We build floor-care machines for a large appliance maker, which sells them under its own name and reopens our price every year. We need a home robot that vacuums and mops in one pass, for homes with pets, and returns to a dock that the customer already makes.

1. 300,000 a year. It is a middle-priced product: cost counts in every piece, but the top must look clean.
2. Costly bought parts should be available from more than one source.
3. It passes under furniture 110 mm off the floor and turns round in a dead end 400 mm wide.
4. It weighs at most 4 kg without water and dust.
5. It carries 350 ml of water and 500 ml of dust. The user lifts out both without tools.
6. Suction is at least 10 kPa. Sweeping reaches the very point of a square corner.
7. It drives at 0.25 m/s and crosses door thresholds 20 mm high, bevelled at 30°.
8. It runs on 14.4 V and draws at most 75 W. It works 45 minutes at full suction and recharges within 8 hours.
9. The dock gives 20 V, 1 A through two contacts 82 mm apart, 9.3 mm above the floor. It empties the dust through two openings of 34 x 30 mm, 162 mm apart, 7 mm above the floor and 176.5 mm behind the contacts.
10. It finds its way in the dark. It notices stairs, being lifted, and knocks on the front and flanks. On carpet it stops giving water.
11. The user clears hair from everything that turns at the floor, without tools.
12. It meets IEC 60335-2-2, and its battery IEC 62133.
13. We are a plastics moulder with hand-assembly lines. Mouldings must leave the press finished, since we don't machine them, and no step may need skilled fitting or adjusting.

**Design reasoning**

## What the brief asks of the machine

Full, the robot weighs 3.58 x 9.81 + 3.5 (water) + 2 (dust) = 40.6 N. A 30° bevel then asks for 40.6 x sin 30° = 20.3 N of push. The dead end limits the turning circle to 400 mm, while the corner has to be swept to its point. These two pull against each other and decide the outline.

## A round body that reaches into a corner

| Choice | Taken | Alternative | Why it loses |
|---|---|---|---|
| Outline | round, 350 mm | square front | Bin and wheel wells side by side need 299 mm, so to turn in 400 mm its corners may lie 133 mm ahead of the axle (√(200² - 149.5²)); rollers, battery and caster in line reach 155 |
| Corner brush | on an arm that swings out | fixed inside the rim | A hub 151 mm from the centre is 97 mm from the corner; 72 mm bristles miss by 25 |
| Finding the way | lidar turret, top at 96.9 mm | camera in a flat lid at 81 mm | It needs light, and the 110 mm limit leaves room for the turret |
| Wheels | on sprung arms | fixed axles | The tub under the bin is 7 mm up; on a 20 mm sill it rises 13 and fixed wheels hang free |
| Mop | flat pad, dragged | spinning pads | They need another motor, and the 75 W are already spent |

With the body against both walls, the corner lies 175 x √2 = 247.5 mm from the centre. The arm puts the brush's hub at 191.6 mm, so 56 mm remain for bristles of 72. Folded, the arm lies inside the rim; only the brush's soft sleeves and bristles stand out, and they bend.

From front to rear lie the caster, the battery, two rollers, the bin between the wheels, and the tank above blower and pump. The pad hangs under the rear. Charging pads and emptying ports sit where the dock has them.

## Wheels that follow a sill

Each gear case is also the swing arm. It turns on a 5 mm pin 60 mm ahead of the axle and lets the wheel drop 27 mm. At the upper stop the robot stands on a pad in the wheel housing, straight over the axle. A tension spring pulls about 15 N (an estimate, to be tested) at 37 mm above the pin, so it presses each wheel down with 15 x 37 / 60 = 9.3 N.

The axle is 304 steel. If one wheel carries the whole robot, it bends at the bush's mouth with 40.6 N x 6.1 mm / 6.1 mm³ = 41 MPa. The drive at its limit adds 500 N mm / 12.3 mm³ = 41 MPa of shear.

## Motors and gears

Three motor sizes serve five geared drives, and wheels and side brush share their first two gear stages.

| Axis | Reduction | Gives, rated / at the limit | Needs |
|---|---|---|---|
| Each wheel | 63.6:1 | 0.17 / 0.50 N m, 79 rpm | 0.36 N m on the bevel (20.3/2 x 0.035) |
| Rollers, together | 7.9:1 | 0.054 / 0.135 N m, 1,070 rpm | drag on carpet, to be tested |
| Side brush | 52:1 | 0.13 / 0.22 N m, 96 rpm | drag on the floor, to be tested |
| Arm swing | 5:1 | 0.20 / 0.40 N m, 60°/s | 0.13 N m from the brush; 0.23 to wind the spring |

The last wheel stage carries 0.505 / 0.0176 = 29 N on teeth 3.8 mm wide of module 0.8. That is about 32 MPa with a form factor of 0.3, half of the 65 MPa or so at which acetal yields. At the rated torque it is 32 x 0.17 / 0.50 = 11 MPa; the teeth's life is to be tested. The wheel drivers limit the current, so a stall goes no higher.

A torsion spring holds the arm out with 60° x 2.3 N mm = 0.14 N m. That is barely more than the brush's rated drag of 0.13, and less than its 0.22 at the limit, so whether the arm stays out is to be tested; if it doesn't, the spring needs more preload. A struck arm yields through its full 40° at 0.23 N m.

## Rollers, air and water

The two rollers turn against each other. Their module trails on two arms and lies on the floor by its own weight. A silicone bellows with two thin folds joins it to the bin and lets it move.

Air passes the bin, a pleated filter, the blower and a foam muffler, and leaves at the rear. With the blower's full 60 W the robot would draw about 91 W, so the blower's driver is set to 43 W. The emptying flaps open outward, so the robot's suction shuts them and the dock's opens them.

The tank holds about 172 cm² x 2.3 cm = 396 ml. A slit valve keeps the water in while it is carried, and a peristaltic pump feeds two nozzles over the pad.

## Materials and processes

At 300,000 a year, moulds pay for nearly everything.

| Pieces | Material | Process, and what it asks |
|---|---|---|
| Chassis, bottom cover, wheel and roller gear cases | PC-ABS | injection moulded; 0.6° draft, side cores for the chassis's windows |
| Top shell, lid, bumper | white PC-ABS | injection moulded; the lid's gate sits at the foot of its lip |
| Front panel, wheel housings, arm halves, guard, ducts | ABS | injection moulded; snaps or screws |
| Bin, tank, windows | PC | injection moulded; tank halves welded |
| Gears | acetal | injection moulded; gates off the rubbing faces, side cores for the journals and the brush gear's stud |
| Roller pinion | brass C360 | turned and hobbed |
| Tyres, vanes, brush hub | TPE | moulded over their cores |
| Bellows, button pad, filler plug | silicone | pressed and cured |
| Axles | stainless 304 | headed, journals ground |
| Springs | spring steel; 301 strip | coiled; stamped and bent |
| Flaps, seals, mop pad | EPDM, foam, fabric | die cut |

The axle's bushes sit in bores with a parallel land at the end, so no moulding needs reaming.

## Bought parts

Motors are the common 370, 385 and N20 sizes. Cells are 18650, roller bearings 683, screws standard. Lidar, camera and blower come as tested units, and each fits only its own mounting.

## Leads and hoses

One main board carries charger, supplies and motor drivers, with most plugs near its edges. Leads to blower and pump pass over the left wheel housing, and those to the rear cliff sensors over both. Leads to the wheels, the roller motor and the arm hang slack, because these move. The tank's tube lies in a loop, so it is pushed on while the shell is held above its place.

## Assembly and service

Wheel, roller and arm modules are built aside. Cliff and carpet sensors, charging pads and caster go onto the chassis first, then the wheel and roller modules, and two pivot pins hold the wheel arms. The wheel housings then keep those pins in. Bumper, arm, ducts, blower, board and lidar follow, then the top shell. The battery then goes in from below, behind a cover with four screws and four hooks, so it can be replaced without opening the top.

For cleaning, two latches release the roller guard. The side brush is pulled off by hand: a screw would need a driver, so a soft lip in its hub snaps over a 4.2 mm stud on its gear. How firmly it holds is to be tested. The caster's roller is prised out with its axle. Bin and tank lift out under the lid.

## Check against the brief

| Need | Verdict |
|---|---|
| Volume and price | processes suit 300,000; not costed. The top shows no screws: the shell's lie under the front panel and the tank |
| Second sources | met for motors, cells, bearings and screws; missed for lidar, camera and blower: their seats must be reworked to take a second maker's unit too |
| 110 mm high, 400 mm dead end | met: 96.9 mm and 350 mm with the arm folded; only the side brush's soft sleeves and bristles reach further, and they bend |
| 4 kg | met: 3.58 kg |
| 350 ml of water | met: about 390 ml, with the baffles taken off |
| 500 ml of dust | about 700 ml of room ahead of the filter; usable share to be tested |
| No tools for bin and tank | met: with the lid open both lift straight up, and only two sprung leaves hold the bin |
| 10 kPa | blower rated at 13 kPa with its full 60 W; at 43 W the fan laws leave 13 x (43/60)^(2/3) = 10.4 kPa; at the floor, to be tested. If leaks take more than the 0.4, a more efficient blower is needed, as there is no power to spare |
| Point of the corner | met: 72 mm of bristle for 56 |
| 0.25 m/s | met: 79 / 60 x 2π x 0.035 = 0.29 m/s |
| 20 mm threshold | missed by the sum if the belly rests on the sill, and to be tested: the torque is enough for a short climb, but the skirt, 19 mm up, meets the last millimetre of the bevel and must slide up it, and grip is short |
| 14.4 V, 75 W | voltage met; power not shown: with all that runs steadily at full rating it is 43 + 11 + 3 x 3 + (3.5 + 6.6) / 0.9 = about 74 W, where 6.6 W is the most that the main board's 3.3 V supply gives, and 0.9 the efficiency of its supplies (an estimate). That leaves 1 W for errors. It is missed while a motor is at its current limit: the rollers' can take 14.4 x 1.8 = 26 W instead of 11. The controller must turn the blower down for that while; to be tested |
| 45 minutes | 14.4 x 5.2 / 74 = 1.01 hours, or 61 minutes, with a new pack; to be tested |
| 8 hours of charging | 5.2 / 0.9 = 5.8 hours plus the slow end; to be tested |
| Dock | pads and ports met: pads 82 mm apart and 9.3 up; ports of 34 x 30, 162 apart, 7 up and 49 + 127.5 = 176.5 behind the pads; finding the dock and emptying to be tested |
| Dark, stairs, lifting, knocks | sensors fitted for each, for stairs both ahead of the axle and behind the wheels; to be tested |
| Carpet | a carpet sensor lets the controller stop the pump; to be tested. The damp pad still touches and can wet the carpet: it needs a lift, or will the buyer let it touch? |
| Hair without tools | met for the rollers and for the side brush, which pulls off; prising out the caster's roller by hand, and clearing the mop's small roller, to be tested; missed for the drive wheels, which stay in. The wells leave no room to draw a wheel off: will the buyer let the wheels stay? |
| Standards | to be tested |
| Our shop | met for mouldings: none is machined. No step needs adjusting, but the arm goes in against its wound spring; whether that takes skill is to be tested |

Weak spots, of which I accept only the second, since the brief asks for bevelled sills:

- **Grip on a sill.** If the belly rests on it, little more than the springs presses the wheels down. Two times 9.3 N gives about 11 N of push at a friction of 0.6, and less as the wheels drop, so the robot must carry its speed over, which lifts it only 0.29² / (2 x 9.81) = 0.004 m of the 0.013. The skirt must go above 20 mm, and the bottom cover and sensors ahead of the caster so high that its roller meets the bevel first. Stronger springs and grippier tyres have to be worked out that give the 20.3 N without lifting the empty robot off its stops; it weighs only 3.58 x 9.81 = 35.1 N, so the tyres need a friction well above 20.3 / 35.1 = 0.58, to be tested on a sill.
- **Square sills.** A square 20 mm edge stops the skirt, 19 mm up, and will stop the caster's 22 mm roller once the skirt is raised.
- **Balance.** A full tank moves the centre of mass about 3 mm behind the axle (an estimate). The mop then carries it, so the tank must be emptied when the mop is off. If the user forgets, the robot tips onto its tail. This stays open: weight must move forward until the centre lies ahead of the axle, or the buyer must agree to the emptying.
- **Stairs behind.** A robot that falls downstairs can hurt someone, and the four cliff sensors ahead of the axle don't see where it backs up. So one more looks down behind each wheel, 56 mm behind the axle. It has room only ahead of the mop, so whether the robot stops in time with a full tank, when the mop is already over the edge, is to be tested. The changes for the sill, the seats for second makers' units and the turning down of the blower are not in the model below yet; all hold up its release, and so do the balance, this test and the buyer's answers on the wheels and the damp pad.

design.py (build123d, millimetres) builds the pieces and their assembly, and ends with product, the parts list, where each made piece names the folder of its shop programs. Its other words: bodies: what moves as one, the first standing still; joins: how the copies of a body hold; joints: a tree, each at 0 in the pose drawn; stops: copies that meet at the end of a range; couples: gears, screws, belts and cables; followers: pushed along until they touch; rolls: how it runs on the floor; springs: their two ends; cables: drawn only; order: each copy with the way it comes from, and how far; show: about six seconds of the product at work; along: threaded on before the wire is fixed; bends: pressed aside as the other moves; limbs: a latch, tab or flap that bends as part of its piece; carries: the load of its use; yearly: how many are made in a year; spec: the ratings, loads, sizes and flows of such a product; drives: what moves each axis. Part 1 of 5:

FILE: design.py
"""Robot vacuum and mop with a lidar turret, two rollers and a swing-out side brush. It drives toward -y; its right side is -x."""

import functools
import itertools
import math

from build123d import *


# Mouldings
WALL = 2.5
THIN = 1.8  # gear cases and small housings
DRAFT = 0.6
LEAN = math.tan(math.radians(DRAFT))
SIDES = (1, -1)  # left, right
RAMP = 0.7  # slope of the holding face of a snap hook

# Thread-forming screws: size, pilot, clearance hole, boss, room for the head
BIG, BIG_PILOT, BIG_HOLE, BIG_BOSS, BIG_HEAD = 2.9, 2.3, 3.2, 6, 6.2
SMALL, SMALL_PILOT, SMALL_HOLE, SMALL_BOSS, SMALL_HEAD = 2.2, 1.75, 2.4, 4.6, 4.6

# Skin
BODY_R = 175
SKIRT_Z, RIM_Z, DECK_Z = 19, 79, 76.5
DECK_UNDER = DECK_Z - WALL
LID_R, TOP_Z, LID_T = 165, 81, 2.5
SEAM_GAP = 0.8
SEAM = [(0, -63.4), (107, -63.4), (122, -52), (180, -52)]  # between front panel and lid, from the middle outward
BUMPER_END, SKIRT_END = 2, 13  # y of the two edges of the side gap
FRONT_DECK_R, FLANGE_R = 154.5, 158.2
TURRET_Y, TURRET_R, TURRET_TOP, TURRET_EAVE, TURRET_OPENING = -64, 37.5, 96.9, 89.3, 44
TURRET_PLATE = (48, -110, -17)  # half width, front, rear
TURRET_SCREWS = [(s * 42, y) for s in SIDES for y in (-27, -101)]
TURRET_FOOT_Z = 68.5
BUTTON_Y, BUTTON_X, BUTTON_PAD = -128, 12, (47, 16)
BUTTON_FOOT = DECK_Z - 0.1  # the panel squeezes the pad's rim onto the deck
BUTTON_GAP = 0.4  # over the switches, which click after 0.25
BEZEL, BEZEL_Z, WINDOW = (106, 48, 8), 49, (61, 33, 5)  # width, height, corner
WINDOW_R = 169.2
WALL_WINDOW, WALL_WINDOW_Y, WALL_WINDOW_Z = (33.5, 19.5), -44.5, 48
NOTCH_ANGLE, NOTCH_FOOT, NOTCH_HEAD, NOTCH_Z, NOTCH_FRAME = -134.6, 41, 35.5, 36, 3.2  # half widths of the arm's notch
GRILLE_X, GRILLE_Z, GRILLE_SLOT, GRILLE_BAR = (49, 120), (25, 30, 35, 40), 2.4, 2.2
SPEAKER_ANGLE, SPEAKER_Z, SPEAKER_R = 167, 50, 171.3
HINGE_X, HINGE, HINGE_W, HINGE_PIN, LID_OPEN = 99, (-76, 76), 16, 4, 95
HINGE_WEB, HINGE_EAR, HINGE_EAR_W, LID_FITTED_AT = 3.6, (10.5, 14.1), 3.5, 57  # the ears stop under the deck, and pass it at this angle
PANEL_HOOKS = [(s * x, y) for s in SIDES for x, y in ((48, -140), (125, -76))]
PANEL_CATCH_Z, PANEL_PEGS = 66.5, [(s * 92, -110) for s in SIDES]

# Chassis and belly
FLOOR_Z = 22
FLOOR_TOP = FLOOR_Z + WALL
FLOOR_R, REAR_R = 164.8, 172.2
BELLY_Z, BELLY_FLAT, BELLY_RIM, COVER_TOP, COVER_R = 10, 135, (167, 17.2), 18.8, 167.5
COVER_SEAM, MOP_Y = 39.6, 78
TUB_Z, SUMP_R = 7, 159.5
TUB_FLOOR = TUB_Z + WALL
BAY_X, BAY_FRONT, BAY_REAR, BAY_TOP = 104.6, -14, 82.2, 72
BLOCK_X = 107.2  # outside of the walls between the bays and the wheel wells
SLOPE_FOOT, SLOPE_NORMAL = (28, 16), (0.8, 0.6)  # the bin bay's front wall, in y and z
BIN_CATCH_Y, BIN_CATCH_T, BIN_LUG, BIN_BARB = (41, 62), 2, 0.9, 0.7  # root and tip of the two leaves that hold the bin down
PORT_X, PORT_Z, PORT = -72.5, 50, (37, 22)  # suction port in that wall
EMPTY_X, EMPTY_Y, EMPTY_PORT = 81, 49, (34, 30)
AIR_WINDOW = (13, 59, 25, 43)  # x and z, from the filter to the blower duct
BRUSH_BAY_Y, BRUSH_ROOF = (-66.2, 22.2), 58
WELL_X, WELL_Y, WELL_TOP = 147, (-68, 37.7), 34
BATTERY, BATTERY_X, BATTERY_Y, BATTERY_ROOF = (134, 37), 23, -87.4, 51
CASTER_Y, CASTER_R, CASTER_ROOF, CASTER_TRAIL, CASTER_WHEEL = -132, 23.6, 33, 10, 11
CASTER_THROAT = 2.8  # under the 3 mm axle
STEM_D, STEM_TOP = 4, 42
PAD_X, PAD_Y, PAD, PAD_Z, PAD_T, PAD_SCREW = 41, -127.5, 16, 9.3, 0.4, 13
CLIFFS = [(s * 48.5, -150.3, s * 18) for s in SIDES] + [(s * 156, -24.5, s * 81) for s in SIDES]  # x, y, turn
CLIFF = (18, 9)
REAR_CLIFFS, REAR_CLIFF_Z = [(s * 119, 56, 0) for s in SIDES], 18.3  # behind the wheels, pressed into the chassis from above
SOCKET = (7, 4.2, 4.3)  # JST GH, 3-way, on each sensor
PAD_TAB = (2.8, 9)  # DIN 46244 tab for a push-on receptacle
CARPET, CARPET_D = (-31, -149), 14
COVER_SCREWS = [(74, -116), (122, -86), (148.5, 27), (-148.5, 27)]
COVER_HOOKS, COVER_BARB = [(-18, -158, 0, 15.2), (-155, -45, -90, 15.2), (-28, -112, 0, 11.5), (-62, -73, 180, 11.5)], 0.8  # x, y, turn and root
COVER_RIBS = [((-46, -108), (72, -108), 15.9), ((-46, -67.2), (88, -67.2), 15.2), ((-46, -108.9), (-46, -96), 15.9), ((-46, -84), (-46, -66.3), 15.2),
    ((-68, -131), (-62, -74), 19.5), ((-66, -131), (-48, -109), 19.5), ((-64, -77), (-46, -77), 13.8)]  # under the battery's well and the arm's pivot, with their tops
TOWERS = [(s * 112, -88) for s in SIDES]
BOARD_TOWERS = [(s * 30, -118) for s in SIDES]  # these clamp the board too
SHELF_SCREWS = [(165 * math.cos(math.radians(a)), 165 * math.sin(math.radians(a))) for a in (38, 90, 142)]
SHELF_SEAT_Z = 43
RIB = 1.8
FLOOR_RIBS = [((62, -108), (62, -147)), ((86, -108), (86, -135)), ((50, -126), (98, -126)), ((99, -77), (140, -77)), ((131, -69), (131, -94))]
SUMP_RIBS = [((44, 124), (44, 152)), ((66, 114), (66, 144)), ((22, 131), (88, 131))]
RIM_WALLS = [(-68, -56, 23, 68), (-41, -31, 23, 68), (16, 27, 16.2, 68), (153, 164, 16.2, 68), (42, 67, 23, 46), (94, 103, 23, 46)]  # from and to which angle and height
HINGE_RIBS = [((s * HINGE_X + t * (HINGE_W / 2 + 5), HINGE[0] - 4), (s * HINGE_X + t * (HINGE_W / 2 + 5), HINGE[0] + 24)) for s in SIDES for t in SIDES]
DECK_RIBS = [((s * x0, y0), (s * x1, y1)) for s in SIDES
    for x0, y0, x1, y1 in ((56, -23, 56, -52), (56, -23, 104, -23), (110, 56, 163, 56), (110, 72, 156, 72))]

# Bumper
BUMP, BUMP_SIDE = 3, 1.5  # travel backward and to each side
STRIP_R, STRIP_TOP, STRIP_BOSS_Z = 168.3, 21.7, 24
STRIP_SCREWS = [(168.9 * math.cos(math.radians(a)), 168.9 * math.sin(math.radians(a))) for a in (-5, -34, -62, -111, -152, -175)]
STRIP_PEG = (160, -6)
BUMP_ANGLES = (-46, -134)  # springs and switches
PEDESTAL_Z, SWITCH_R, LEAF_SCREW_R, LEAF_Z = 41.5, 163, 154.5, 51
LEAF_T, LEAF_W, LEAF_MIDDLE, LEAF_WING, LEAF_BEND, LEAF_RADIUS, LEAF_FOOT, LEAF_FOOT_W, LEAF_NECK = 0.3, 8, 6, 19, 14, 2.4, 12.3, 7, 1
LEAF_CORNER = 1
LEVER_HINGE, LEVER_LIFT, LEVER_REACH, LEVER_TRAVEL = (-5.4, 5.3), 12.5, 10.8, 12  # 13 x 6 lever microswitch
DROP_PRESS, DROP_REACH = 10, 8.3  # degrees by which the hanging wheel presses its switch, and where on the lever

# Gears: teeth, module, profile shift
FINE_PINION, FIRST_WHEEL = (12, 0.5, 0.3), (48, 0.5, -0.3)
MIDDLE_PINION, SECOND_WHEEL = (12, 0.6, 0.3), (52, 0.6, -0.3)
COARSE_PINION, AXLE_WHEEL = (12, 0.8, 0.3), (44, 0.8, -0.3)
IDLER, BRUSH_WHEEL, ROLLER_WHEEL, SECTOR = (36, 0.8, -0.3), (36, 0.8, 0), (22, 0.8, 0), (60, 0.8, -0.3)
BACKLASH = 0.08  # taken off each tooth, in modules
# Levels in each gear case, from the motor's face
CASE_DEPTH, CASE_SEAM, GEAR_LOW, GEAR_STACK, CASE_BOSS_Z = 13, 11.2, 2.9, 7.2, 9
PIN_D, PIN_L, PIN_BORE = 2, 11, 2.15
PINION_W, PINION_BORE = 4, 2.29
MOTOR_370, MOTOR_385 = (24.4, 30.8, 6.4, 17, 3, 2), (27.7, 37.8, 10, 16, 2.5, 2.3)  # can, length, boss, screw pitch, thread, shaft
HEX, JOURNAL, JOURNAL_PLAY = 6.4, 8, 0.15
BUSH_FLANGE, BUSH_SQUEEZE = 0.8, 0.005  # a plastic boss bears this share of a bush's diameter for good


def toward(point, distance, angle):
    return point[0] + distance * math.cos(math.radians(angle)), point[1] + distance * math.sin(math.radians(angle))


def bearing(a, b):
    return math.degrees(math.atan2(b[1] - a[1], b[0] - a[0]))


def swung(point, pivot, angle):
    return toward(pivot, math.dist(point, pivot), bearing(pivot, point) + angle)


def apex(a, from_a, b, from_b, side):
    """The point at these distances from a and b, left (1) or right (-1) of the line from a to b."""
    span = math.dist(a, b)
    return toward(a, from_a, bearing(a, b) + side * math.degrees(math.acos((from_a**2 + span**2 - from_b**2) / (2 * from_a * span))))


def centres(*gears):
    return sum(module * (teeth / 2 + shift) for teeth, module, shift in gears)


def meshed(place, turn, gear, other_place, other):
    """How far the other gear is turned, to have a gap where this one has a tooth."""
    line = bearing(place, other_place)
    return line + 180 + 180 / other[0] + (line - turn) * gear[0] / other[0]


def slope_y(z, off=0):
    """The bin bay's front wall at that height, or a plane parallel to it."""
    return SLOPE_FOOT[0] + (off - SLOPE_NORMAL[1] * (z - SLOPE_FOOT[1])) / SLOPE_NORMAL[0]


def skin_r(z, depth=0):
    return BODY_R - depth - (z - SKIRT_Z) * LEAN


# Wheel modules, in y and z
WHEEL_X, WHEEL_R, WHEEL_W, HUB_R, TREAD, BLOCKS = 120, 35, 21, 30, 2, 16
CASE_X = 131.5
AXLE, PIVOT, WHEEL_MOTOR = (0, WHEEL_R), (-60, 28), (-52, 46)
WHEEL_FIRST = toward(WHEEL_MOTOR, centres(FINE_PINION, FIRST_WHEEL), -9)
WHEEL_SECOND = apex(WHEEL_FIRST, centres(MIDDLE_PINION, SECOND_WHEEL), AXLE, centres(COARSE_PINION, AXLE_WHEEL), -1)
WHEEL_CASE_SCREWS = [(-19, 52), (-49, 31), toward(WHEEL_MOTOR, 8.6, 171)]
DROP = 26
STOP_PEG, STOP_PEG_D = (-30, 45), 6
DROP_PEG, DROP_PEG_D = (-57, 52), 3.6
BRIDGE_Y, HOUSING_EAR = (-5, 5), 3  # the pad under the bridge over the axle, on which the robot stands
PIVOT_D, PIVOT_L, PIVOT_END = 5, 55, 99.3  # the pin, and x of its inner end
SPRING_X, SPRING_Z, SPRING_Y, SPRING_D, SPRING_WIRE = 140.7, 65, (-54, 28), 7, 0.8  # its hooks reach 4 further at each end, round a fin and a post
HOUSING_SCREWS = [(152.8, -8), (128, 43.5)]
AXLE_D, AXLE_END_D, AXLE_KNURL_D, AXLE_HEX, AXLE_TIP = 3.97, 2.97, 3.9, 6, 11.3
AXLE_SHOULDER, AXLE_KNURL, AXLE_GROOVE, AXLE_TAIL = 7.2, (-17, -5.9), (-17.75, -17.1), -19.5
CLIP_GROOVE = 3.2  # DIN 6799

# Roller module, in y and z
ROLLER_R, CORE_D, CORE_WALL, VANE_TWIST, VANES = 16.3, 18, 2, 150, 5
FRONT_ROLLER, REAR_ROLLER = (-41, ROLLER_R), (-8, ROLLER_R)
MOUTH_X, MOUTH_Y, GUARD_X, GUARD_Y, GUARD_Z = (-81, 68.5), (-57, 7), 104, (-64.8, 20.2), 2.5
VANE_RING = 4
CORE_X = (MOUTH_X[0] - 3, MOUTH_X[1] + 3)
HOOD_X, HOOD_Z, HOOD_GAP = (-94, 79.5), 11, 0.5
ROLLER_SECOND = toward(FRONT_ROLLER, centres(COARSE_PINION, ROLLER_WHEEL), 90)
ROLLER_IDLER = apex(ROLLER_SECOND, centres(COARSE_PINION, IDLER), REAR_ROLLER, centres(IDLER, ROLLER_WHEEL), 1)
ROLLER_MOTOR = toward(ROLLER_SECOND, centres(MIDDLE_PINION, SECOND_WHEEL), 90)
ROLLER_CASE_SCREWS = [(-24.5, 11.5), (-22, 54), (-3, 31)]
FLOAT_PIVOT, FLOAT, FLOAT_PIN = (-90, 18), (-1.5, 4), 4  # the module trails on two arms, and its weight lies on the rollers
FLOAT_ARMS, FLOAT_SADDLES = ((-53, -50), (90.7, 93.7)), ((-47.3, -44.8), (98, 100.5))  # from and to which x, right and left
FLOAT_ARM = [(-64, 19.8), (-68, 19.8), (-86, 20.8), (-94, 20.8), (-94.1, 14.8)]
SCOOP_GAP = 10.2  # from the bay's wall to the mouth of the housing's outlet
LATCH_X, GUARD_HOOK_X, CATCH_Z = (-48.5, 41), (-62, 28), 13
GUARD_POCKETS, GUARD_PADS = ((-86, -72), (64.5, 79)), (-34.5, 21.5)

# Side brush arm, in x and y
ARM_PIVOT, ARM_L, ARM_R, ARM_TOP, SWING = (-68, -135), 68, 17.5, 33.5, 40
ARM_HUB = toward(ARM_PIVOT, ARM_L, 180)
ARM_ELBOW = apex(ARM_PIVOT, 33, ARM_HUB, centres(COARSE_PINION, IDLER, IDLER, BRUSH_WHEEL), -1)
ARM_FIRST = apex(ARM_PIVOT, centres(FINE_PINION, FIRST_WHEEL), ARM_ELBOW, centres(MIDDLE_PINION, SECOND_WHEEL), -1)
ARM_IDLER = toward(ARM_ELBOW, centres(COARSE_PINION, IDLER), bearing(ARM_ELBOW, ARM_HUB))
ARM_SCREWS = [toward(toward(ARM_HUB, 15.6, bearing(ARM_HUB, ARM_ELBOW)), 12.5, bearing(ARM_HUB, ARM_ELBOW) + s * 90)
    for s in SIDES] + [toward(ARM_PIVOT, 8.8, bearing(ARM_FIRST, ARM_PIVOT))]
ELBOW_R = 18.5
ARM_BOSS_Z, COLLAR_R, COLLAR_TOP, DISC_D, DISC_T = 13, 14.2, 42, 20, 0.5
RECESS_Z = ARM_TOP + 0.4
RECESS_TOP = RECESS_Z + WALL
CARRIER_Z, CARRIER_T = RECESS_TOP + 0.1, 3
ARM_POST, CARRIER_POST, POST_D = toward(ARM_PIVOT, 30, 145), toward(ARM_PIVOT, 25, 174), 4
YIELD_R, YIELD_WIRE, YIELD_PITCH, YIELD_PRELOAD, YIELD_Z = 16, 1.4, 1.8, 60, CARRIER_Z + CARRIER_T + 1.3
CARRIER_STOP = toward(ARM_PIVOT, 31, 161.5)
SWING_MOTOR, SWING_FACE = toward(ARM_PIVOT, centres(COARSE_PINION, SECTOR), 70), 44.2
SWING_SCREWS, SWING_SCREW_Z = [toward(SWING_MOTOR, s * 4.5, 160) for s in SIDES], SWING_FACE - 1.3
BRACKET_SCREWS = [(-54, -97), (-70, -99)]
BRUSH_R, BRUSH_TURN, BRUSH_OFFSET, BRUSH_HUB_R, BRUSH_Z, SLEEVE_END = 72, 98, 9, 15, (5, 12), 32
SLEEVE_Z, SLEEVE_DROOP, BRUSH_WEB = 2.5, 14, (7, 8.4)  # left free, the bristles would reach 7 below the floor

# Bin, blower, tank and mop
BIN_X, BIN_Z, BIN_REAR, BIN_GAP, BIN_WALL = 103.4, (12, 74), 78.8, 1.5, 2
FLAP, FLAP_T, FLAP_Y, FLAP_PEGS = (30, 27), 1.5, 50, [(s * 9, 10.5) for s in SIDES]
BIN_NOTCH, BIN_LID_Z, BIN_SEAL, BIN_CLIP_Z = (22, 1.3), 75, (4, 1.5), 62  # the notch's half width and back; the seal's band and free thickness
BIN_HINGE, BIN_HINGE_X, BIN_LID_OPEN = (81.4, 74.8), (88, 91, 96, 99), 120
FILTER, FILTER_Z, FILTER_DEPTH, FILTER_PLENUM, FILTER_TAB = (125, 40), 42, 18, 6, (10, 16)  # the paper stands back, so that all of it breathes
BLOWER, BLOWER_R, BLOWER_Z, BLOWER_EYE = (-26, 120), 33, (22, 45), 26
BLOWER_SCREWS, BLOWER_EAR_Z = [toward(BLOWER, 39, a) for a in (28, 165)], 28
DUCT_TOP, DUCT_SCREWS, DUCT_SEAT_Z = 20.6, [(65.6, 94), toward(BLOWER, 24.6, 207)], 15
EXHAUST_X, EXHAUST_ANGLES, EXHAUST_TOP, EXHAUST_SCREWS = BLOWER[0] - 46.1, (104, 136), 46.3, [(-110.2, 93), (-68.4, 116)]
EXHAUST_GATES = [(88.6, 105.2, BLOWER_Z[0] - 0.2, EXHAUST_TOP - THIN), (127.3, 133.3, 26.2, 30.8)]  # y and z of the ways in for the air and for a water tube
TANK_Y, TANK_CORNER, TANK_END, TANK_Z, TANK_SEAM = 85, 110, (147.5, 94), 49, 74.5
TANK_OUTLET, TANK_PEGS, FILLER, FILLER_D, FILLER_TURN = (72, 126), [(-100, 112), (30, 150)], (93, 117), 16, 145
PUMP, PUMP_SCREWS, PUMP_Z = (96, 98), [(78, 98), (114, 96)], 16
PUMP_OUTLETS = [(86, 102), (86, 94)]
NOZZLES = [(s * 85, 122) for s in SIDES]
MOP_R, MOP_FLOOR, MOP_POCKET, MOP_ROLLER = 172, 3.5, (33, 59), (166.5, 3.2)
MOP_PAD_T, MOP_TAPES = 4.5, [(-95, 98), (95, 98), (0, 140)]  # the floor squeezes the pile by 1, with about 4 N
WELT, WELT_D, WELT_X = (MOP_Y + 2.8, 5.8), 2, 148  # the cord of the pad's leading edge
MOP_TONGUE_X, MOP_TONGUE_Y, MOP_TONGUE_Z = (123, 131), 86, (9.8, 12.3)  # they carry the holder's front
MOP_LATCH_Z, MOP_WINDOW, MOP_PEG = (10, 15.6), (28.6, 38.9), (25.5, 163)
LATCH_PEG = 4.6  # square, to hold a latch against turning round its screw

# Electronics
BOARD_Z, BOARD_T = 57, 1.6
BOARD = [(-44, -145), (8, -145), (10, -147), (58, -147), (103, -104), (103, -98), (90, -98), (90, -72), (-25, -72), (-25, -101), (-44, -101)]
BOARD_SCREWS = [(85, -77), (-39, -106), (62, -133)]
LIDAR_SCREWS, LIDAR_EAR_Z = [(s * x, y) for s in SIDES for x, y in ((27, -32), (30, -92))], 66
BOARD_WINDOW = (LIDAR_SCREWS[1], 3.2)  # a boss of the lidar stands through the board
CAMERA_SCREWS, CAMERA_EAR_Z, LENS_Z = [(s * 14, -143) for s in SIDES], 41, 42.5
TACT_H = 9.5
PLUGS = {"battery": (70, -97, 0), "blower": (68, -76.5, 0), "roller": (45.5, -76.5, 0), "pump": (54, -76.5, 0), "left wheel": (88, -104.5, 0),
    "right wheel": (-25, -105, 0), "side brush": (-39.5, -114.5, 90),
         "swing": (-39.5, -122, 90), "right sensors": (-39.5, -135.5, 90), "left sensors": (68, -124, 0), "lidar": (-8, -105.5, 0), "speaker": (12, -105.5, 0),
         "camera": (-16, -140.5, 0), "pads": (-2, -140.5, 0)}  # x, y, turn


# Outlines and drafted bodies


def outline(*corners):
    """A polygon; a third number rounds that corner."""
    with BuildSketch() as sketch:
        Polygon(*[c[:2] for c in corners], align=None)
        for x, y, radius in (c for c in corners if len(c) > 2 and c[2]):
            fillet(sketch.vertices().sort_by_distance((x, y, 0))[0], radius)
    return sketch.sketch


def rect(x0, x1, y0, y1, radius=0):
    return outline((x0, y0, radius), (x1, y0, radius), (x1, y1, radius), (x0, y1, radius))


def panel(at, width, height, radius=0):
    return rect(at[0] - width / 2, at[0] + width / 2, at[1] - height / 2, at[1] + height / 2, radius)


def disc(at, radius):
    with BuildSketch() as sketch:
        with Locations(at[:2]):
            Circle(radius)
    return sketch.sketch


def oval(at, length, width, turn=0):
    with BuildSketch() as sketch:
        with Locations(at[:2]):
            SlotOverall(length, width, rotation=turn)
    return sketch.sketch


def hexagon(flats):
    with BuildSketch() as sketch:
        RegularPolygon(flats / 2, 6, major_radius=False)
    return sketch.sketch


def arc_slot(centre, radius, start, span, width):
    with BuildSketch() as sketch:
        with BuildLine():
            path = CenterArc(centre, radius, start, span)
        SlotArc(path, width)
    return sketch.sketch


def wedge(centre, radius, start, end):
    return disc(centre, radius) & outline(centre, *[toward(centre, 2 * radius, start + (end - start) * k / 2) for k in range(3)])


def hull(*circles):
    """A taut band round circles (centre, radius)."""
    outmost = [max(circles, key=lambda c: c[0][0] * math.cos(a) + c[0][1] * math.sin(a) + c[1]) for a in (k * math.pi / 360 for k in range(720))]
    ring = [c for c, _ in itertools.groupby(outmost)]
    ring = ring[:-1] if ring[0] == ring[-1] else ring
    pairs = list(zip(ring, ring[1:] + ring[:1]))
    normals = [bearing(a, b) - math.degrees(math.acos((ra - rb) / math.dist(a, b))) for (a, ra), (b, rb) in pairs]
    with BuildSketch() as sketch:
        with BuildLine():
            for (first, second), leave, onward in zip(pairs, normals, normals[1:] + normals[:1]):
                Line(toward(*first, leave), toward(*second, leave))
                CenterArc(*second, leave, (onward - leave) % 360)
        make_face()
    return sketch.sketch


def prism(shape, root, tip, angle=DRAFT):
    """The outline at the level root, drawn to the level tip and narrowing on the way."""
    way = (0, 0, math.copysign(1, tip - root))
    with BuildPart() as body:
        extrude(Pos(0, 0, root) * shape, abs(tip - root), way)
        if angle:
            draft([f for f in body.faces() if abs(f.normal_at().Z) < 0.5], Plane((0, 0, root), z_dir=way), angle)
    return body.part


def slab(shape, z0, z1):
    return prism(shape, z0, z1, 0)


def peg(at, diameter, root, tip, angle=DRAFT):
    """A drafted pin or blind hole, of that diameter at its root."""
    return prism(disc(at, diameter / 2), root, tip, angle)


def boss(at, diameter, root, tip, angle=DRAFT):
    """A drafted boss, of that diameter at its tip."""
    return peg(at, diameter + 2 * math.tan(math.radians(angle)) * abs(tip - root), root, tip, angle)


def rod(at, diameter, z0, z1):
    return slab(disc(at, diameter / 2), z0, z1)


def lead_in(at, diameter, mouth, way):
    """The chamfer of a bore that runs that way along z."""
    return peg(at, diameter + 0.6, mouth, mouth + way * 0.5, 45)


def bush_seat(at, diameter, mouth, floor):
    """A bore with a lead-in and the least draft, which ends in a parallel land."""
    bore, way = diameter * (1 - BUSH_SQUEEZE), math.copysign(1, floor - mouth)
    return [lead_in(at, bore + 0.1, mouth, way), boss(at, bore, mouth, floor - way * 2), rod(at, bore, floor - way * 2, floor)]


def rib(line, root, tip):
    a, b = line
    return prism(Pos(*a) * Rot(0, 0, bearing(a, b)) * rect(0, math.dist(a, b), -RIB / 2, RIB / 2), root, tip)


def along_x(shape, x0, x1, angle=0):
    """An outline in y and z, drawn along x."""
    return Plane.YZ.location * prism(shape, x0, x1, angle)


def along_y(shape, y0, y1, angle=0):
    """An outline in x and z, drawn along y."""
    return Plane.XZ.location * prism(shape, -y0, -y1, angle)


def turned(*corners, at=(0, 0)):
    """A body of revolution from its section in radius and z."""
    with BuildPart() as body:
        revolve(Plane.XZ * (outline(*corners) if len(corners) > 1 else corners[0]), Axis.Z)
    return Pos(*at) * (Rot(0, 0, 83) * body.part)


def lean_cone(depth):
    """All that lies deeper than this under the side of the robot."""
    return turned((0, 0), (skin_r(0, depth), 0), (skin_r(100, depth), 100), (0, 100))


def both(shape):
    """A left-hand feature and its mirror image."""
    return [shape, shape.mirror(Plane.YZ)]


def gear_outline(gear):
    """Involute teeth of 20 degrees, the first on the x axis."""
    teeth, module, shift = gear
    pitch, pressure = module * teeth / 2, math.radians(20)
    base, root, tip = pitch * math.cos(pressure), pitch - module * (1.25 - shift), pitch + module * (1 + shift)
    involute = lambda angle: math.tan(angle) - angle
    half = lambda r: math.degrees((math.pi / 2 + 2 * shift * math.tan(pressure) - BACKLASH) / teeth + involute(pressure)
        - involute(math.acos(min(base / r, 1))))
    low = base if base > root + 0.2 * module else root
    edges = []
    for k in range(teeth):
        middle = 360 * k / teeth
        point = lambda r, side, middle=middle: toward((0, 0), r, middle + side * half(r))
        for side in SIDES:
            edges.append(Edge.make_three_point_arc(point(low, side), point(0.55 * low + 0.45 * tip, side), point(tip, side)))
            if low > root:
                edges.append(Edge.make_line(point(root, side), point(low, side)))
        edges.append(Edge.make_three_point_arc(point(tip, -1), point(tip, 0), point(tip, 1)))
        edges.append(Edge.make_line(point(root, 1), point(root, -1, middle + 360 / teeth)))
    face = Face(Wire(edges))
    return face if face.normal_at().Z > 0 else -face


def d_section(diameter, flat):
    return disc((0, 0), diameter / 2) & rect(-diameter, flat, -diameter, diameter)


def catch(width, thickness, root, neck, ledge, barb=0.5):
    """A snap hook along z whose barb points to -y. It stands on root, grips what lies between neck and ledge, and lets go when prised."""
    way = math.copysign(1, ledge - root)
    end, crest = ledge + way * 3, ledge + way * RAMP * barb
    side = outline((thickness + 0.2, root), (thickness, end), (0.3, end), (-barb, crest + way * 0.4), (-barb, crest), (0, ledge), (0, neck),
        (-barb - 0.05, neck), (-barb - 0.15, root))
    return along_x(side, -width, width) & prism(panel((0, 0), width, 8), root, end)


def radial(angle):
    """x across, y outward at that angle."""
    return Rot(0, 0, angle - 90)


def slope_port(grow, outer, inner):
    """A port through the bin's slope, whose two sides are drafted upright."""
    half = PORT[0] / 2 + grow
    return SLOPE * slab(panel(ORIGIN, 2 * half + 1, PORT[1] + 2 * grow, 5.5 + grow), outer, inner) & prism(rect(PORT_X - half, PORT_X + half, -40, 40),
        PORT_Z + 16, PORT_Z - 16)


ORIGIN = (0, 0)
SLOPE = Plane((PORT_X, slope_y(PORT_Z), PORT_Z), x_dir=(1, 0, 0), z_dir=(0, *SLOPE_NORMAL)).location  # on the suction port, z into the bin
FILTER_PLACE = Pos(0, BIN_REAR - (BIN_Z[1] - FILTER_Z) * LEAN, FILTER_Z) * Rot(-90 - DRAFT, 0, 0)  # on the bin's rear face, z outward


# Chassis and bottom cover


def belly(depth, rim):
    """The underside, flat in the middle and rising toward the rim; or a body that lies this much inside it."""
    run, rise = BELLY_RIM[0] - BELLY_FLAT, BELLY_RIM[1] - BELLY_Z
    radius = (run**2 + rise**2) / (2 * rise)
    knee = toward((BELLY_FLAT, BELLY_Z + radius), radius - depth, math.degrees(math.asin(run / radius)) - 90)
    with BuildSketch() as section:
        with BuildLine():
            Polyline(knee, *rim, (0, rim[-1][1]), (0, BELLY_Z + depth), (BELLY_FLAT, BELLY_Z + depth))
            RadiusArc((BELLY_FLAT, BELLY_Z + depth), knee, depth - radius)
        make_face()
    return turned(section.sketch)


def recess_plan(grow):
    """The corner in which the arm swings."""
    return outline((-49.4 + grow, -80 + grow), (-72 + grow, -80 + grow), (-72 + grow, -70.3 + grow), (-190, -70.3 + grow), (-190, -180), (-62 + grow, -180),
        (-62 + grow, -140), (-49.4 + grow, -132.5 - grow / 2)) + disc(ARM_PIVOT, COLLAR_R + 0.5 + grow)


def bump_way(at, radius):
    """The room in which a round part of the bumper moves. The two front flanks centre it, and lead a knock from the side back onto that side's switch."""
    return hull(*[((at[0] + x, at[1] + y), radius) for x, y in ((0, 0), (BUMP_SIDE, BUMP / 2), (0, BUMP), (-BUMP_SIDE, BUMP / 2))])

def make_chassis():
    well_out, battery_top = WELL_X + WALL, BATTERY_ROOF + WALL
    battery_plan = lambda grow: rect(BATTERY_X - BATTERY[0] / 2 - 0.8 - grow, 98 + grow, BATTERY_Y - 19.2 - grow, BATTERY_Y + 19.2 + grow / 2, 1 + grow)
    block = rect(-BLOCK_X, BLOCK_X, BRUSH_BAY_Y[0] - 2.2, TANK_Y + 1)
    pedestal = lambda grow: rect(-7 - grow, 7 + grow, 153 - grow, 162.2 + grow, 0.5 + grow / 2)
    dropped = swung(STOP_PEG, PIVOT, -DROP)
    with BuildPart() as chassis:
        # Floor, wheel wells and the arm's recess
        add(slab(disc(ORIGIN, FLOOR_R) + (disc(ORIGIN, REAR_R) & rect(-180, 180, 16, 180)), FLOOR_Z, FLOOR_TOP))
        add(slab(disc((0, BUMP), 171) & rect(-25, 25, -180, -160), FLOOR_Z, FLOOR_TOP))  # the bumper strikes this
        add(both(slab(rect(STRIP_PEG[0], 166.6, STRIP_PEG[1] - 3, STRIP_PEG[1] + 6.5, 1), FLOOR_Z, FLOOR_TOP)))
        add(both(prism(rect(BLOCK_X - 2, well_out, WELL_Y[0] - WALL, WELL_Y[1] + WALL, 2), FLOOR_Z, WELL_TOP)))
        add(prism(recess_plan(WALL) & (disc(ORIGIN, FLOOR_R - 0.2) + disc(ARM_PIVOT, COLLAR_R + 2.4)), FLOOR_Z, RECESS_TOP))
        add([radial(a) * prism(pedestal(2), z, PEDESTAL_Z) for a, z in zip(BUMP_ANGLES, (FLOOR_Z, RECESS_Z))])
        add(both(prism(rect(BLOCK_X - 3, WELL_X, *WELL_Y), FLOOR_Z - 1, WELL_TOP + 4)) + [prism(recess_plan(0), FLOOR_Z - 1, RECESS_Z)], mode=Mode.SUBTRACT)
        add([radial(a) * prism(pedestal(0), z - 1, PEDESTAL_Z - WALL) for a, z in zip(BUMP_ANGLES, (FLOOR_Z, RECESS_Z))], mode=Mode.SUBTRACT)
        # The outsides of the bays above the floor, and of the tub below it
        add([prism(block, FLOOR_Z, BRUSH_ROOF + WALL), prism(rect(-BLOCK_X, BLOCK_X, BAY_FRONT - 5.6, TANK_Y + 1), FLOOR_Z, BAY_TOP)])
        add(prism(block, FLOOR_Z, TUB_Z)
            - along_x(outline((-75, 16), (-48, 16), (-45, 11.5), (BRUSH_BAY_Y[1], 11.5), (30, TUB_Z), (30, 0), (-75, 0)), -120, 120))
        add(prism(disc(ORIGIN, SUMP_R) & rect(-170, 170, MOP_Y - 1.2, 170), FLOOR_Z, TUB_Z))
        add(belly(0, [(REAR_R - 0.1, 17.6), (REAR_R, FLOOR_Z)]) & prism(rect(-180, 180, COVER_SEAM + 0.1, MOP_Y - 0.5), FLOOR_Z, TUB_Z))
        add([prism(battery_plan(WALL), FLOOR_Z, z) for z in (battery_top, 16.2)])
        add(prism(disc((0, CASTER_Y), CASTER_R + WALL), FLOOR_Z, CASTER_ROOF + 2))
        # Their rooms
        under = -WALL
        brush_side = outline((-75, 5), (slope_y(5, under), 5), (slope_y(BAY_TOP - WALL, under), BAY_TOP - WALL), (BAY_FRONT - 2.7, BAY_TOP - WALL),
            (BAY_FRONT - 2.85, BRUSH_ROOF + 1), (BAY_FRONT - 4.4, BRUSH_ROOF), (-75, BRUSH_ROOF))
        bin_side = outline((slope_y(75), 75), (slope_y(20.4), 20.4), (24.8, 12.9), (30.7, TUB_FLOOR), (90, TUB_FLOOR), (90, 75))
        add(prism(rect(-105, 105, *BRUSH_BAY_Y), 10, 75) & along_x(brush_side, -110, 110), mode=Mode.SUBTRACT)
        add(prism(rect(-BAY_X, BAY_X, -30, BAY_REAR, 2), BAY_TOP + 1, TUB_Z) & along_x(bin_side, -110, 110), mode=Mode.SUBTRACT)
        sump = disc(ORIGIN, SUMP_R - 1.7) & (rect(-170, 170, MOP_Y + 1.2, 170) - rect(-BLOCK_X - 0.1, BLOCK_X + 0.1, 0, TANK_Y - 1))
        add(prism(sump, BAY_TOP + 1, TUB_FLOOR), mode=Mode.SUBTRACT)
        side_room = outline((BLOCK_X + 0.3, COVER_SEAM + 2.3), (180, COVER_SEAM + 2.3), (180, MOP_Y - 2.7), (135, MOP_Y - 2.7), (133, MOP_Y - 0.7),
            (BLOCK_X + 0.3, MOP_Y - 0.7))
        add([belly(WALL, [(169.8, 19.8), (169.9, 25)]) & room for room in both(prism(side_room, 25, TUB_Z))], mode=Mode.SUBTRACT)
        add([prism(battery_plan(0), 12, BATTERY_ROOF), prism(disc((0, CASTER_Y), CASTER_R + 0.05), 16, CASTER_ROOF)], mode=Mode.SUBTRACT)
        # Room for the wheel motors and the roller motor, and the notches that stop the wheels' drop
        motor_notch = outline((-65.3, 80), (-64.8, 33), (-57, 33), (-54, 30), (-53, 26), (-30, 26), (-29, 80))
        stop_notch = outline((dropped[0] - 5.5, 40), (dropped[0] - 4, dropped[1] - STOP_PEG_D / 2), (dropped[0] + 4, dropped[1] - STOP_PEG_D / 2),
            (dropped[0] + 4.5, 40))
        add(both(along_x(motor_notch, 93.5, 110)) + both(along_x(stop_notch, WELL_X - 1, well_out + 1)), mode=Mode.SUBTRACT)
        add(prism(rect(34, 95, -65.1, BAY_FRONT - 1.5), 80, BRUSH_ROOF - 1), mode=Mode.SUBTRACT)
        add(both(prism(rect(HINGE_X - HINGE_W / 2 - 0.8, 110, -70, -64.5), 80, 59.2)), mode=Mode.SUBTRACT)  # the lid's hinges swing here
        # Cradles that line the wheel arms up with their pins; saddles and ways for the arms of the roller module
        cradle = outline((WELL_Y[0] - 1, FLOOR_Z), (PIVOT[0] + 4, FLOOR_Z), (PIVOT[0] + 3.9, PIVOT[1] - 1), (WELL_Y[0] - 1, PIVOT[1] - 1)) - disc(PIVOT, 4.6)
        add(both(along_x(cradle, 108, 115) & prism(rect(110.5, 113, -75, -50), FLOOR_Z, 30)))
        add([prism(rect(x0 + 0.1, x1 - 0.1, FLOAT_PIVOT[0] - 5, FLOAT_PIVOT[0] + 5), 17, 14.2) for x0, x1 in FLOAT_SADDLES])
        saddle = hull((FLOAT_PIVOT, FLOAT_PIN / 2 + 0.1), ((FLOAT_PIVOT[0], 12), FLOAT_PIN / 2 + 0.5))
        add([along_x(saddle, x0 - 0.5, x1 + 0.5) for x0, x1 in FLOAT_SADDLES]
            + [prism(rect(x0 - 0.6, x1 + 0.6, -70, -64), 14, FLOOR_Z) for x0, x1 in FLOAT_ARMS], mode=Mode.SUBTRACT)
        # Ribs, the wall behind the skin, the bin's rear guides, the carrier's stop, and the battery's end stop
        add(both(prism(rect(84, 86, BIN_REAR - 0.45, BAY_REAR + 1), TUB_FLOOR - 1, BAY_TOP - 2))
            + [rod(CARRIER_STOP, 5, RECESS_TOP - 1, CARRIER_Z + CARRIER_T - 0.2)])
        add([rib(line, FLOOR_Z + 1, 40) for line in FLOOR_RIBS] + [rib(line, TUB_Z + 1, 20) for line in SUMP_RIBS])
        add([prism(wedge(ORIGIN, 162.2, start, end) - disc(ORIGIN, 159.4), foot, top) for start, end, foot, top in RIM_WALLS])
        add(rib([(BATTERY_X + BATTERY[0] / 2 + 0.3, BATTERY_Y + 6), (99, BATTERY_Y + 6)], BATTERY_ROOF + 1, 26))
        add([rib([(EXHAUST_X + 1, y0 - 1.5), (EXHAUST_X + 1, y1 + 1.5)], TUB_Z + 1, sill) for y0, y1, sill, _ in EXHAUST_GATES])  # these shut the exhaust duct's gates below
        # Towers and bosses
        towers = [(at, RECESS_Z if at[0] < -100 else FLOOR_Z) for at in TOWERS + BOARD_TOWERS + BOARD_SCREWS[2:]]
        big = [(at, FLOOR_Z, 32) for at in COVER_SCREWS] + [(at, FLOOR_Z, SHELF_SEAT_Z) for at in SHELF_SCREWS] + [(at, TUB_Z + 1, BLOWER_EAR_Z)
            for at in BLOWER_SCREWS]
        big += [((s * x, y), FLOOR_Z if y < 0 else BELLY_Z + 1.5, WELL_TOP) for s in SIDES for x, y in HOUSING_SCREWS]
        small = [(at, BATTERY_ROOF + 1, BOARD_Z) for at in BOARD_SCREWS[:2]] + [(at, (BRUSH_ROOF if at[1] > TURRET_Y else BATTERY_ROOF) + 1, LIDAR_EAR_Z)
            for at in LIDAR_SCREWS]
        small += [(at, CASTER_ROOF + 1, CAMERA_EAR_Z) for at in CAMERA_SCREWS] + [(at, RECESS_Z + 1, SWING_FACE - 1.7) for at in BRACKET_SCREWS]
        small += [(at, TUB_Z + 1, DUCT_SEAT_Z) for at in DUCT_SCREWS + EXHAUST_SCREWS] + [(at, TUB_Z + 1, PUMP_Z)
            for at in PUMP_SCREWS] + [(toward(ORIGIN, LEAF_SCREW_R, a), PEDESTAL_Z - 1, LEAF_Z) for a in BUMP_ANGLES]
        pads = [(s * PAD_X, PAD_Y + PAD_SCREW) for s in SIDES]
        add([boss(at, 8.6, z, BOARD_Z) for at, z in towers] + [boss(at, BIG_BOSS, z0, z1) for at, z0, z1 in big]
            + [boss(at, SMALL_BOSS, z0, z1) for at, z0, z1 in small])
        webs = [(rect(WELL_X + 1, HOUSING_SCREWS[0][0], HOUSING_SCREWS[0][1] - 2.6, HOUSING_SCREWS[0][1] + 2.6), FLOOR_Z),
            (rect(HOUSING_SCREWS[1][0] - 2.6, HOUSING_SCREWS[1][0] + 2.6, WELL_Y[1] + 2.2, HOUSING_SCREWS[1][1]), BELLY_Z + 1.5)]
        add([web for plan, root in webs for web in both(prism(plan, root, WELL_TOP))])
        add([boss(at, SMALL_BOSS, FLOOR_Z, 30.5) for at in pads] + [boss((0, CASTER_Y), 8.4, CASTER_ROOF, STEM_TOP)]
            + [boss(at, 5.2, TUB_Z + 1, 14) for at in NOZZLES])
        add([radial(a) * rod((s * 3.25, SWITCH_R), 1.95, PEDESTAL_Z - 1, PEDESTAL_Z + 3) for a in BUMP_ANGLES for s in SIDES])
        add([prism(oval(c, CLIFF[0] + 2.4, CLIFF[1] + 2.4, c[2]), FLOOR_Z, 19) for c in CLIFFS] + [peg(CARPET, CARPET_D + 2.4, FLOOR_Z, 19)])
        add([prism(oval(c, CLIFF[0] + 3, CLIFF[1] + 3, c[2]), BELLY_Z + 1.5, REAR_CLIFF_Z - 3.9) for c in REAR_CLIFFS])  # their collars rest on these
        holes = [peg(at, 5.2, z - 1, BOARD_Z - 10) for at, z in towers] + [peg(at, BIG_PILOT, BOARD_Z, BOARD_Z - 9) for at in TOWERS + BOARD_TOWERS]
        holes += [peg(at, BIG_PILOT, z0, z1 - 1) if at in COVER_SCREWS else peg(at, BIG_PILOT, z1, z1 - 9) for at, z0, z1 in big]
        holes += [peg(at, SMALL_PILOT, z1, z1 - (7 if z1 == LEAF_Z else 5.7))
            for at, _, z1 in small + [(BOARD_SCREWS[2], 0, BOARD_Z)]] + [peg(at, SMALL_PILOT, FLOOR_Z, 29.2) for at in pads]
        add(holes + [peg((0, CASTER_Y), 4.3, CASTER_ROOF, STEM_TOP)] + [peg(at, d, 14, z) for at in NOZZLES for d, z in ((2.7, TUB_FLOOR), (1.8, TUB_Z))],
            mode=Mode.SUBTRACT)
        # Sensor seats, ways for the leads, and the bumper's guides
        add([slab(oval(c, *CLIFF, c[2]), 18, FLOOR_Z) for c in CLIFFS] + [rod(CARPET, CARPET_D, 18, FLOOR_Z)]
            + [slab(oval(c, *CLIFF, c[2]), BELLY_Z - 1, REAR_CLIFF_Z) for c in REAR_CLIFFS], mode=Mode.SUBTRACT)
        leads = [Pos(x, y) * Rot(0, 0, a) * slab(panel(ORIGIN, SOCKET[0] + 0.8, SOCKET[1] + 0.8), FLOOR_Z, FLOOR_TOP) for x, y, a in [*CLIFFS, (*CARPET, 0)]]
        leads += [slab(panel((s * PAD_X, PAD_Y - (PAD - PAD_T) / 2), PAD_TAB[0] + 1.2, 1.6), FLOOR_Z, FLOOR_TOP) for s in SIDES]
        leads += [slab(panel((94, -90), 6, 11, 2), BATTERY_ROOF, battery_top)]
        guides = both(slab(bump_way(STRIP_PEG, 2.02), FLOOR_Z, FLOOR_TOP)) + [prism(bump_way(at, 4), 40, FLOOR_Z - 1) for at in STRIP_SCREWS]
        guides += [Pos(x, y) * Rot(0, 0, a) * slab(rect(-3.5, 3.5, 0, 2.6), FLOOR_Z, FLOOR_TOP) for x, y, a, _ in COVER_HOOKS]
        add(leads + guides, mode=Mode.SUBTRACT)
        # The arm's journal, the slot whose ends stop its post, and a hole for the swing motor's shaft
        post_slot = arc_slot(ARM_PIVOT, math.dist(ARM_POST, ARM_PIVOT), bearing(ARM_PIVOT, ARM_POST) - SWING + 0.4, SWING - 0.4, POST_D + 0.4)
        add([rod(ARM_PIVOT, 2 * COLLAR_R + 0.2, RECESS_Z, RECESS_TOP), slab(post_slot, RECESS_Z, RECESS_TOP), rod(SWING_MOTOR, 3.4, RECESS_Z, RECESS_TOP)],
            mode=Mode.SUBTRACT)
        # Air: suction port, window to the blower and the two emptying ports; windows for the mop's latches and tongues; the pivots' holes
        add(slope_port(3.7, -WALL - 0.5, 0.5), mode=Mode.SUBTRACT)
        add([slab(panel((s * EMPTY_X, EMPTY_Y), *EMPTY_PORT, 3), TUB_Z, TUB_FLOOR) for s in SIDES], mode=Mode.SUBTRACT)
        add([room for room, _ in chassis_slides()], mode=Mode.SUBTRACT)
    return chassis.part


def chassis_slides():
    """The openings that side cores form, and the way each core leaves."""
    latch = along_y(rect(*MOP_WINDOW, MOP_LATCH_Z[0] - 0.2, MOP_LATCH_Z[1] + 0.2), 150, 220)
    tongue = along_y(rect(MOP_TONGUE_X[0] - 0.4, MOP_TONGUE_X[1] + 0.4, MOP_TONGUE_Z[0] - 0.05, MOP_TONGUE_Z[1] + 0.3), MOP_TONGUE_Y, 220)
    mouth = WELL_X + WALL + 0.1
    pivot = Plane.YZ.location * (rod(PIVOT, PIVOT_D + 0.1, 103, mouth) + peg(PIVOT, PIVOT_D + 1.5, mouth, mouth - 0.9, 45) + rod(PIVOT, PIVOT_D + 1.5, mouth, 220))
    return [(along_y(rect(*AIR_WINDOW, 3), BAY_REAR - 2, 220), "+Y"), *[(w, "+Y") for w in both(latch) + both(tongue)], *zip(both(pivot), ("+X", "-X"))]


def make_bottom_cover():
    parked = swung(ARM_HUB, ARM_PIVOT, -SWING)
    dish = lambda lift: turned((0, 0), (38, 0), (38, BELLY_Z + lift - 0.5), (20, 16 + lift), (0, 16 + lift), at=parked)
    half = [(105.5, -65.6, 6), (105.5, -47), (145.5, -47, 3), (145.5, 22), (136, 22), (136, COVER_SEAM - 0.1), (180, COVER_SEAM - 0.1)]
    opening = outline(*half, (180, 200), (-180, 200), *[(-x, *rest) for x, *rest in half[::-1]])
    plan = disc(ORIGIN, COVER_R) + (disc(ORIGIN, REAR_R)
        & outline((180, SKIRT_END + 5), (160, SKIRT_END - 7), (-160, SKIRT_END - 7), (-180, SKIRT_END + 5), (-180, 60), (180, 60)))
    with BuildPart() as cover:
        add(belly(0, [(REAR_R + 1, 17.5), (REAR_R + 1, COVER_TOP)]))
        add(dish(0), mode=Mode.SUBTRACT)
        add(belly(2, [(170, 19.2), (170, 25)]) - dish(2.1), mode=Mode.SUBTRACT)
        add(slab(plan, 0, 30), mode=Mode.INTERSECT)
        # Plinths of the charging pads and of the battery; bosses, the arm's lower pivot, hooks, ribs, and posts that shut the roller module's saddles
        add([prism(panel((s * PAD_X, PAD_Y), 23, 23, 4), BELLY_Z + 1.5, PAD_Z + 0.3, 12) for s in SIDES]
            + [slab(rect(-52, 52, -105, -68, 4), BELLY_Z - 0.3, BELLY_Z + 1)])
        add([boss(at, 9.6, BELLY_Z, FLOOR_Z) & belly(1, [(170, 18.2), (170, 25)]) for at in COVER_SCREWS]
            + [boss(ARM_PIVOT, 10, BELLY_Z, ARM_TOP - CASE_DEPTH - 0.1) & belly(1, [(170, 18.2), (170, 25)])])
        add([Pos(x, y) * Rot(0, 0, a) * catch(6, 1.3, root, FLOOR_Z - 0.1, FLOOR_TOP + 0.05, COVER_BARB) for x, y, a, root in COVER_HOOKS])
        add([rib((a, b), BELLY_Z + 1.5, top) for a, b, top in COVER_RIBS])
        add([prism(rect(x0 + 0.3, x1 - 0.3, FLOAT_PIVOT[0] - 1.8, FLOAT_PIVOT[0] + 1.8), BELLY_Z + 1.5, FLOAT_PIVOT[1] - FLOAT_PIN / 2 - 0.1) for x0, x1 in FLOAT_SADDLES])
        add([peg(at, BIG_HEAD + 0.2, BELLY_Z, FLOOR_Z - 2) for at in COVER_SCREWS] + [rod(at, BIG_HOLE, FLOOR_Z - 2, FLOOR_Z) for at in COVER_SCREWS]
            + [peg(ARM_PIVOT, 6.25, 21, 15)], mode=Mode.SUBTRACT)
        # Openings for rollers and wheels, arm, caster, pads and sensors
        windows = [opening, arc_slot(ARM_PIVOT, ARM_L, 180 - SWING, SWING + 15, 2 * ARM_R + 2), disc((0, CASTER_Y), 24), disc(CARPET, CARPET_D / 2 + 0.25)]
        windows += [panel((s * PAD_X, PAD_Y), PAD + 0.6, PAD + 0.6) for s in SIDES] + [oval(c, CLIFF[0] + 0.5, CLIFF[1] + 0.5, c[2]) for c in CLIFFS]
        add([slab(w, 0, COVER_TOP + 1) for w in windows], mode=Mode.SUBTRACT)
        # The bevel round the caster, and the flares through which the cliff sensors look
        flares = [prism(oval(toward(c, 1, bearing(c, ORIGIN)), CLIFF[0] + 9, CLIFF[1] + 9, c[2]), BELLY_Z, 17, 20) for c in CLIFFS]
        add([peg((0, CASTER_Y), 50.6, BELLY_Z - 0.1, BELLY_Z + 1.4, 45)] + [flare - belly(0.8, [(170, 18), (170, 25)]) for flare in flares], mode=Mode.SUBTRACT)
    return cover.part


# Top shell, panel, lid and turret


def skin(inner_r=0):
    """Side, rim and gutter, which shell, bumper and tank share."""
    return turned((inner_r, SKIRT_Z), (skin_r(SKIRT_Z), SKIRT_Z), (skin_r(RIM_Z), RIM_Z, 0.8), (172.4, RIM_Z, 0.6), (170.6, DECK_Z, 1.5), (inner_r, DECK_Z))


def skin_room():
    return turned((0, 0), (skin_r(0, WALL), 0), (skin_r(DECK_UNDER, WALL), DECK_UNDER, 1), (0, DECK_UNDER))


def tank_plan(grow):
    far = toward((TANK_CORNER, TANK_Y), 80, bearing((TANK_CORNER, TANK_Y), TANK_END))
    return outline(*[(x, y - grow) for x, y in ((-TANK_CORNER, TANK_Y), (TANK_CORNER, TANK_Y), far, (far[0], 200), (-far[0], 200), (-far[0], far[1]))])


def tank_block(grow, root, floor):
    """The tank's corner of the robot, with its lower front edges rounded."""
    with BuildPart() as block:
        add(prism(tank_plan(grow), root, floor))
        fillet([e for e in block.edges().group_by(Axis.Z)[0] if e.center().Y < 110], 4 + grow)
    return block.part


def grille_slots(through):
    """The slots of the right grille that go through, or all slots of both as grooves."""
    width = GRILLE_X[1] - GRILLE_X[0]
    if not through:
        return [along_y(oval((s * sum(GRILLE_X) / 2, z), width, GRILLE_SLOT), 100, 220) - lean_cone(1) for s in SIDES for z in GRILLE_Z]
    step = (width + GRILLE_BAR - 1) / 4
    return [along_y(oval((-GRILLE_X[0] - 0.5 - k * step - (step - GRILLE_BAR) / 2, z), step - GRILLE_BAR, GRILLE_SLOT - 0.4), 100, 220) - lean_cone(WALL + 0.5)
        for k in range(4) for z in GRILLE_Z[:3]]


def speaker_slots():
    middle = (toward(ORIGIN, BODY_R, SPEAKER_ANGLE)[1], SPEAKER_Z)
    return [along_x(oval(toward(middle, 3 * k, -45), length, 1.5, 45), -220, -150) - lean_cone(WALL + 0.3)
        for k, length in zip(range(-2, 3), (9, 14, 15.5, 14, 9))]
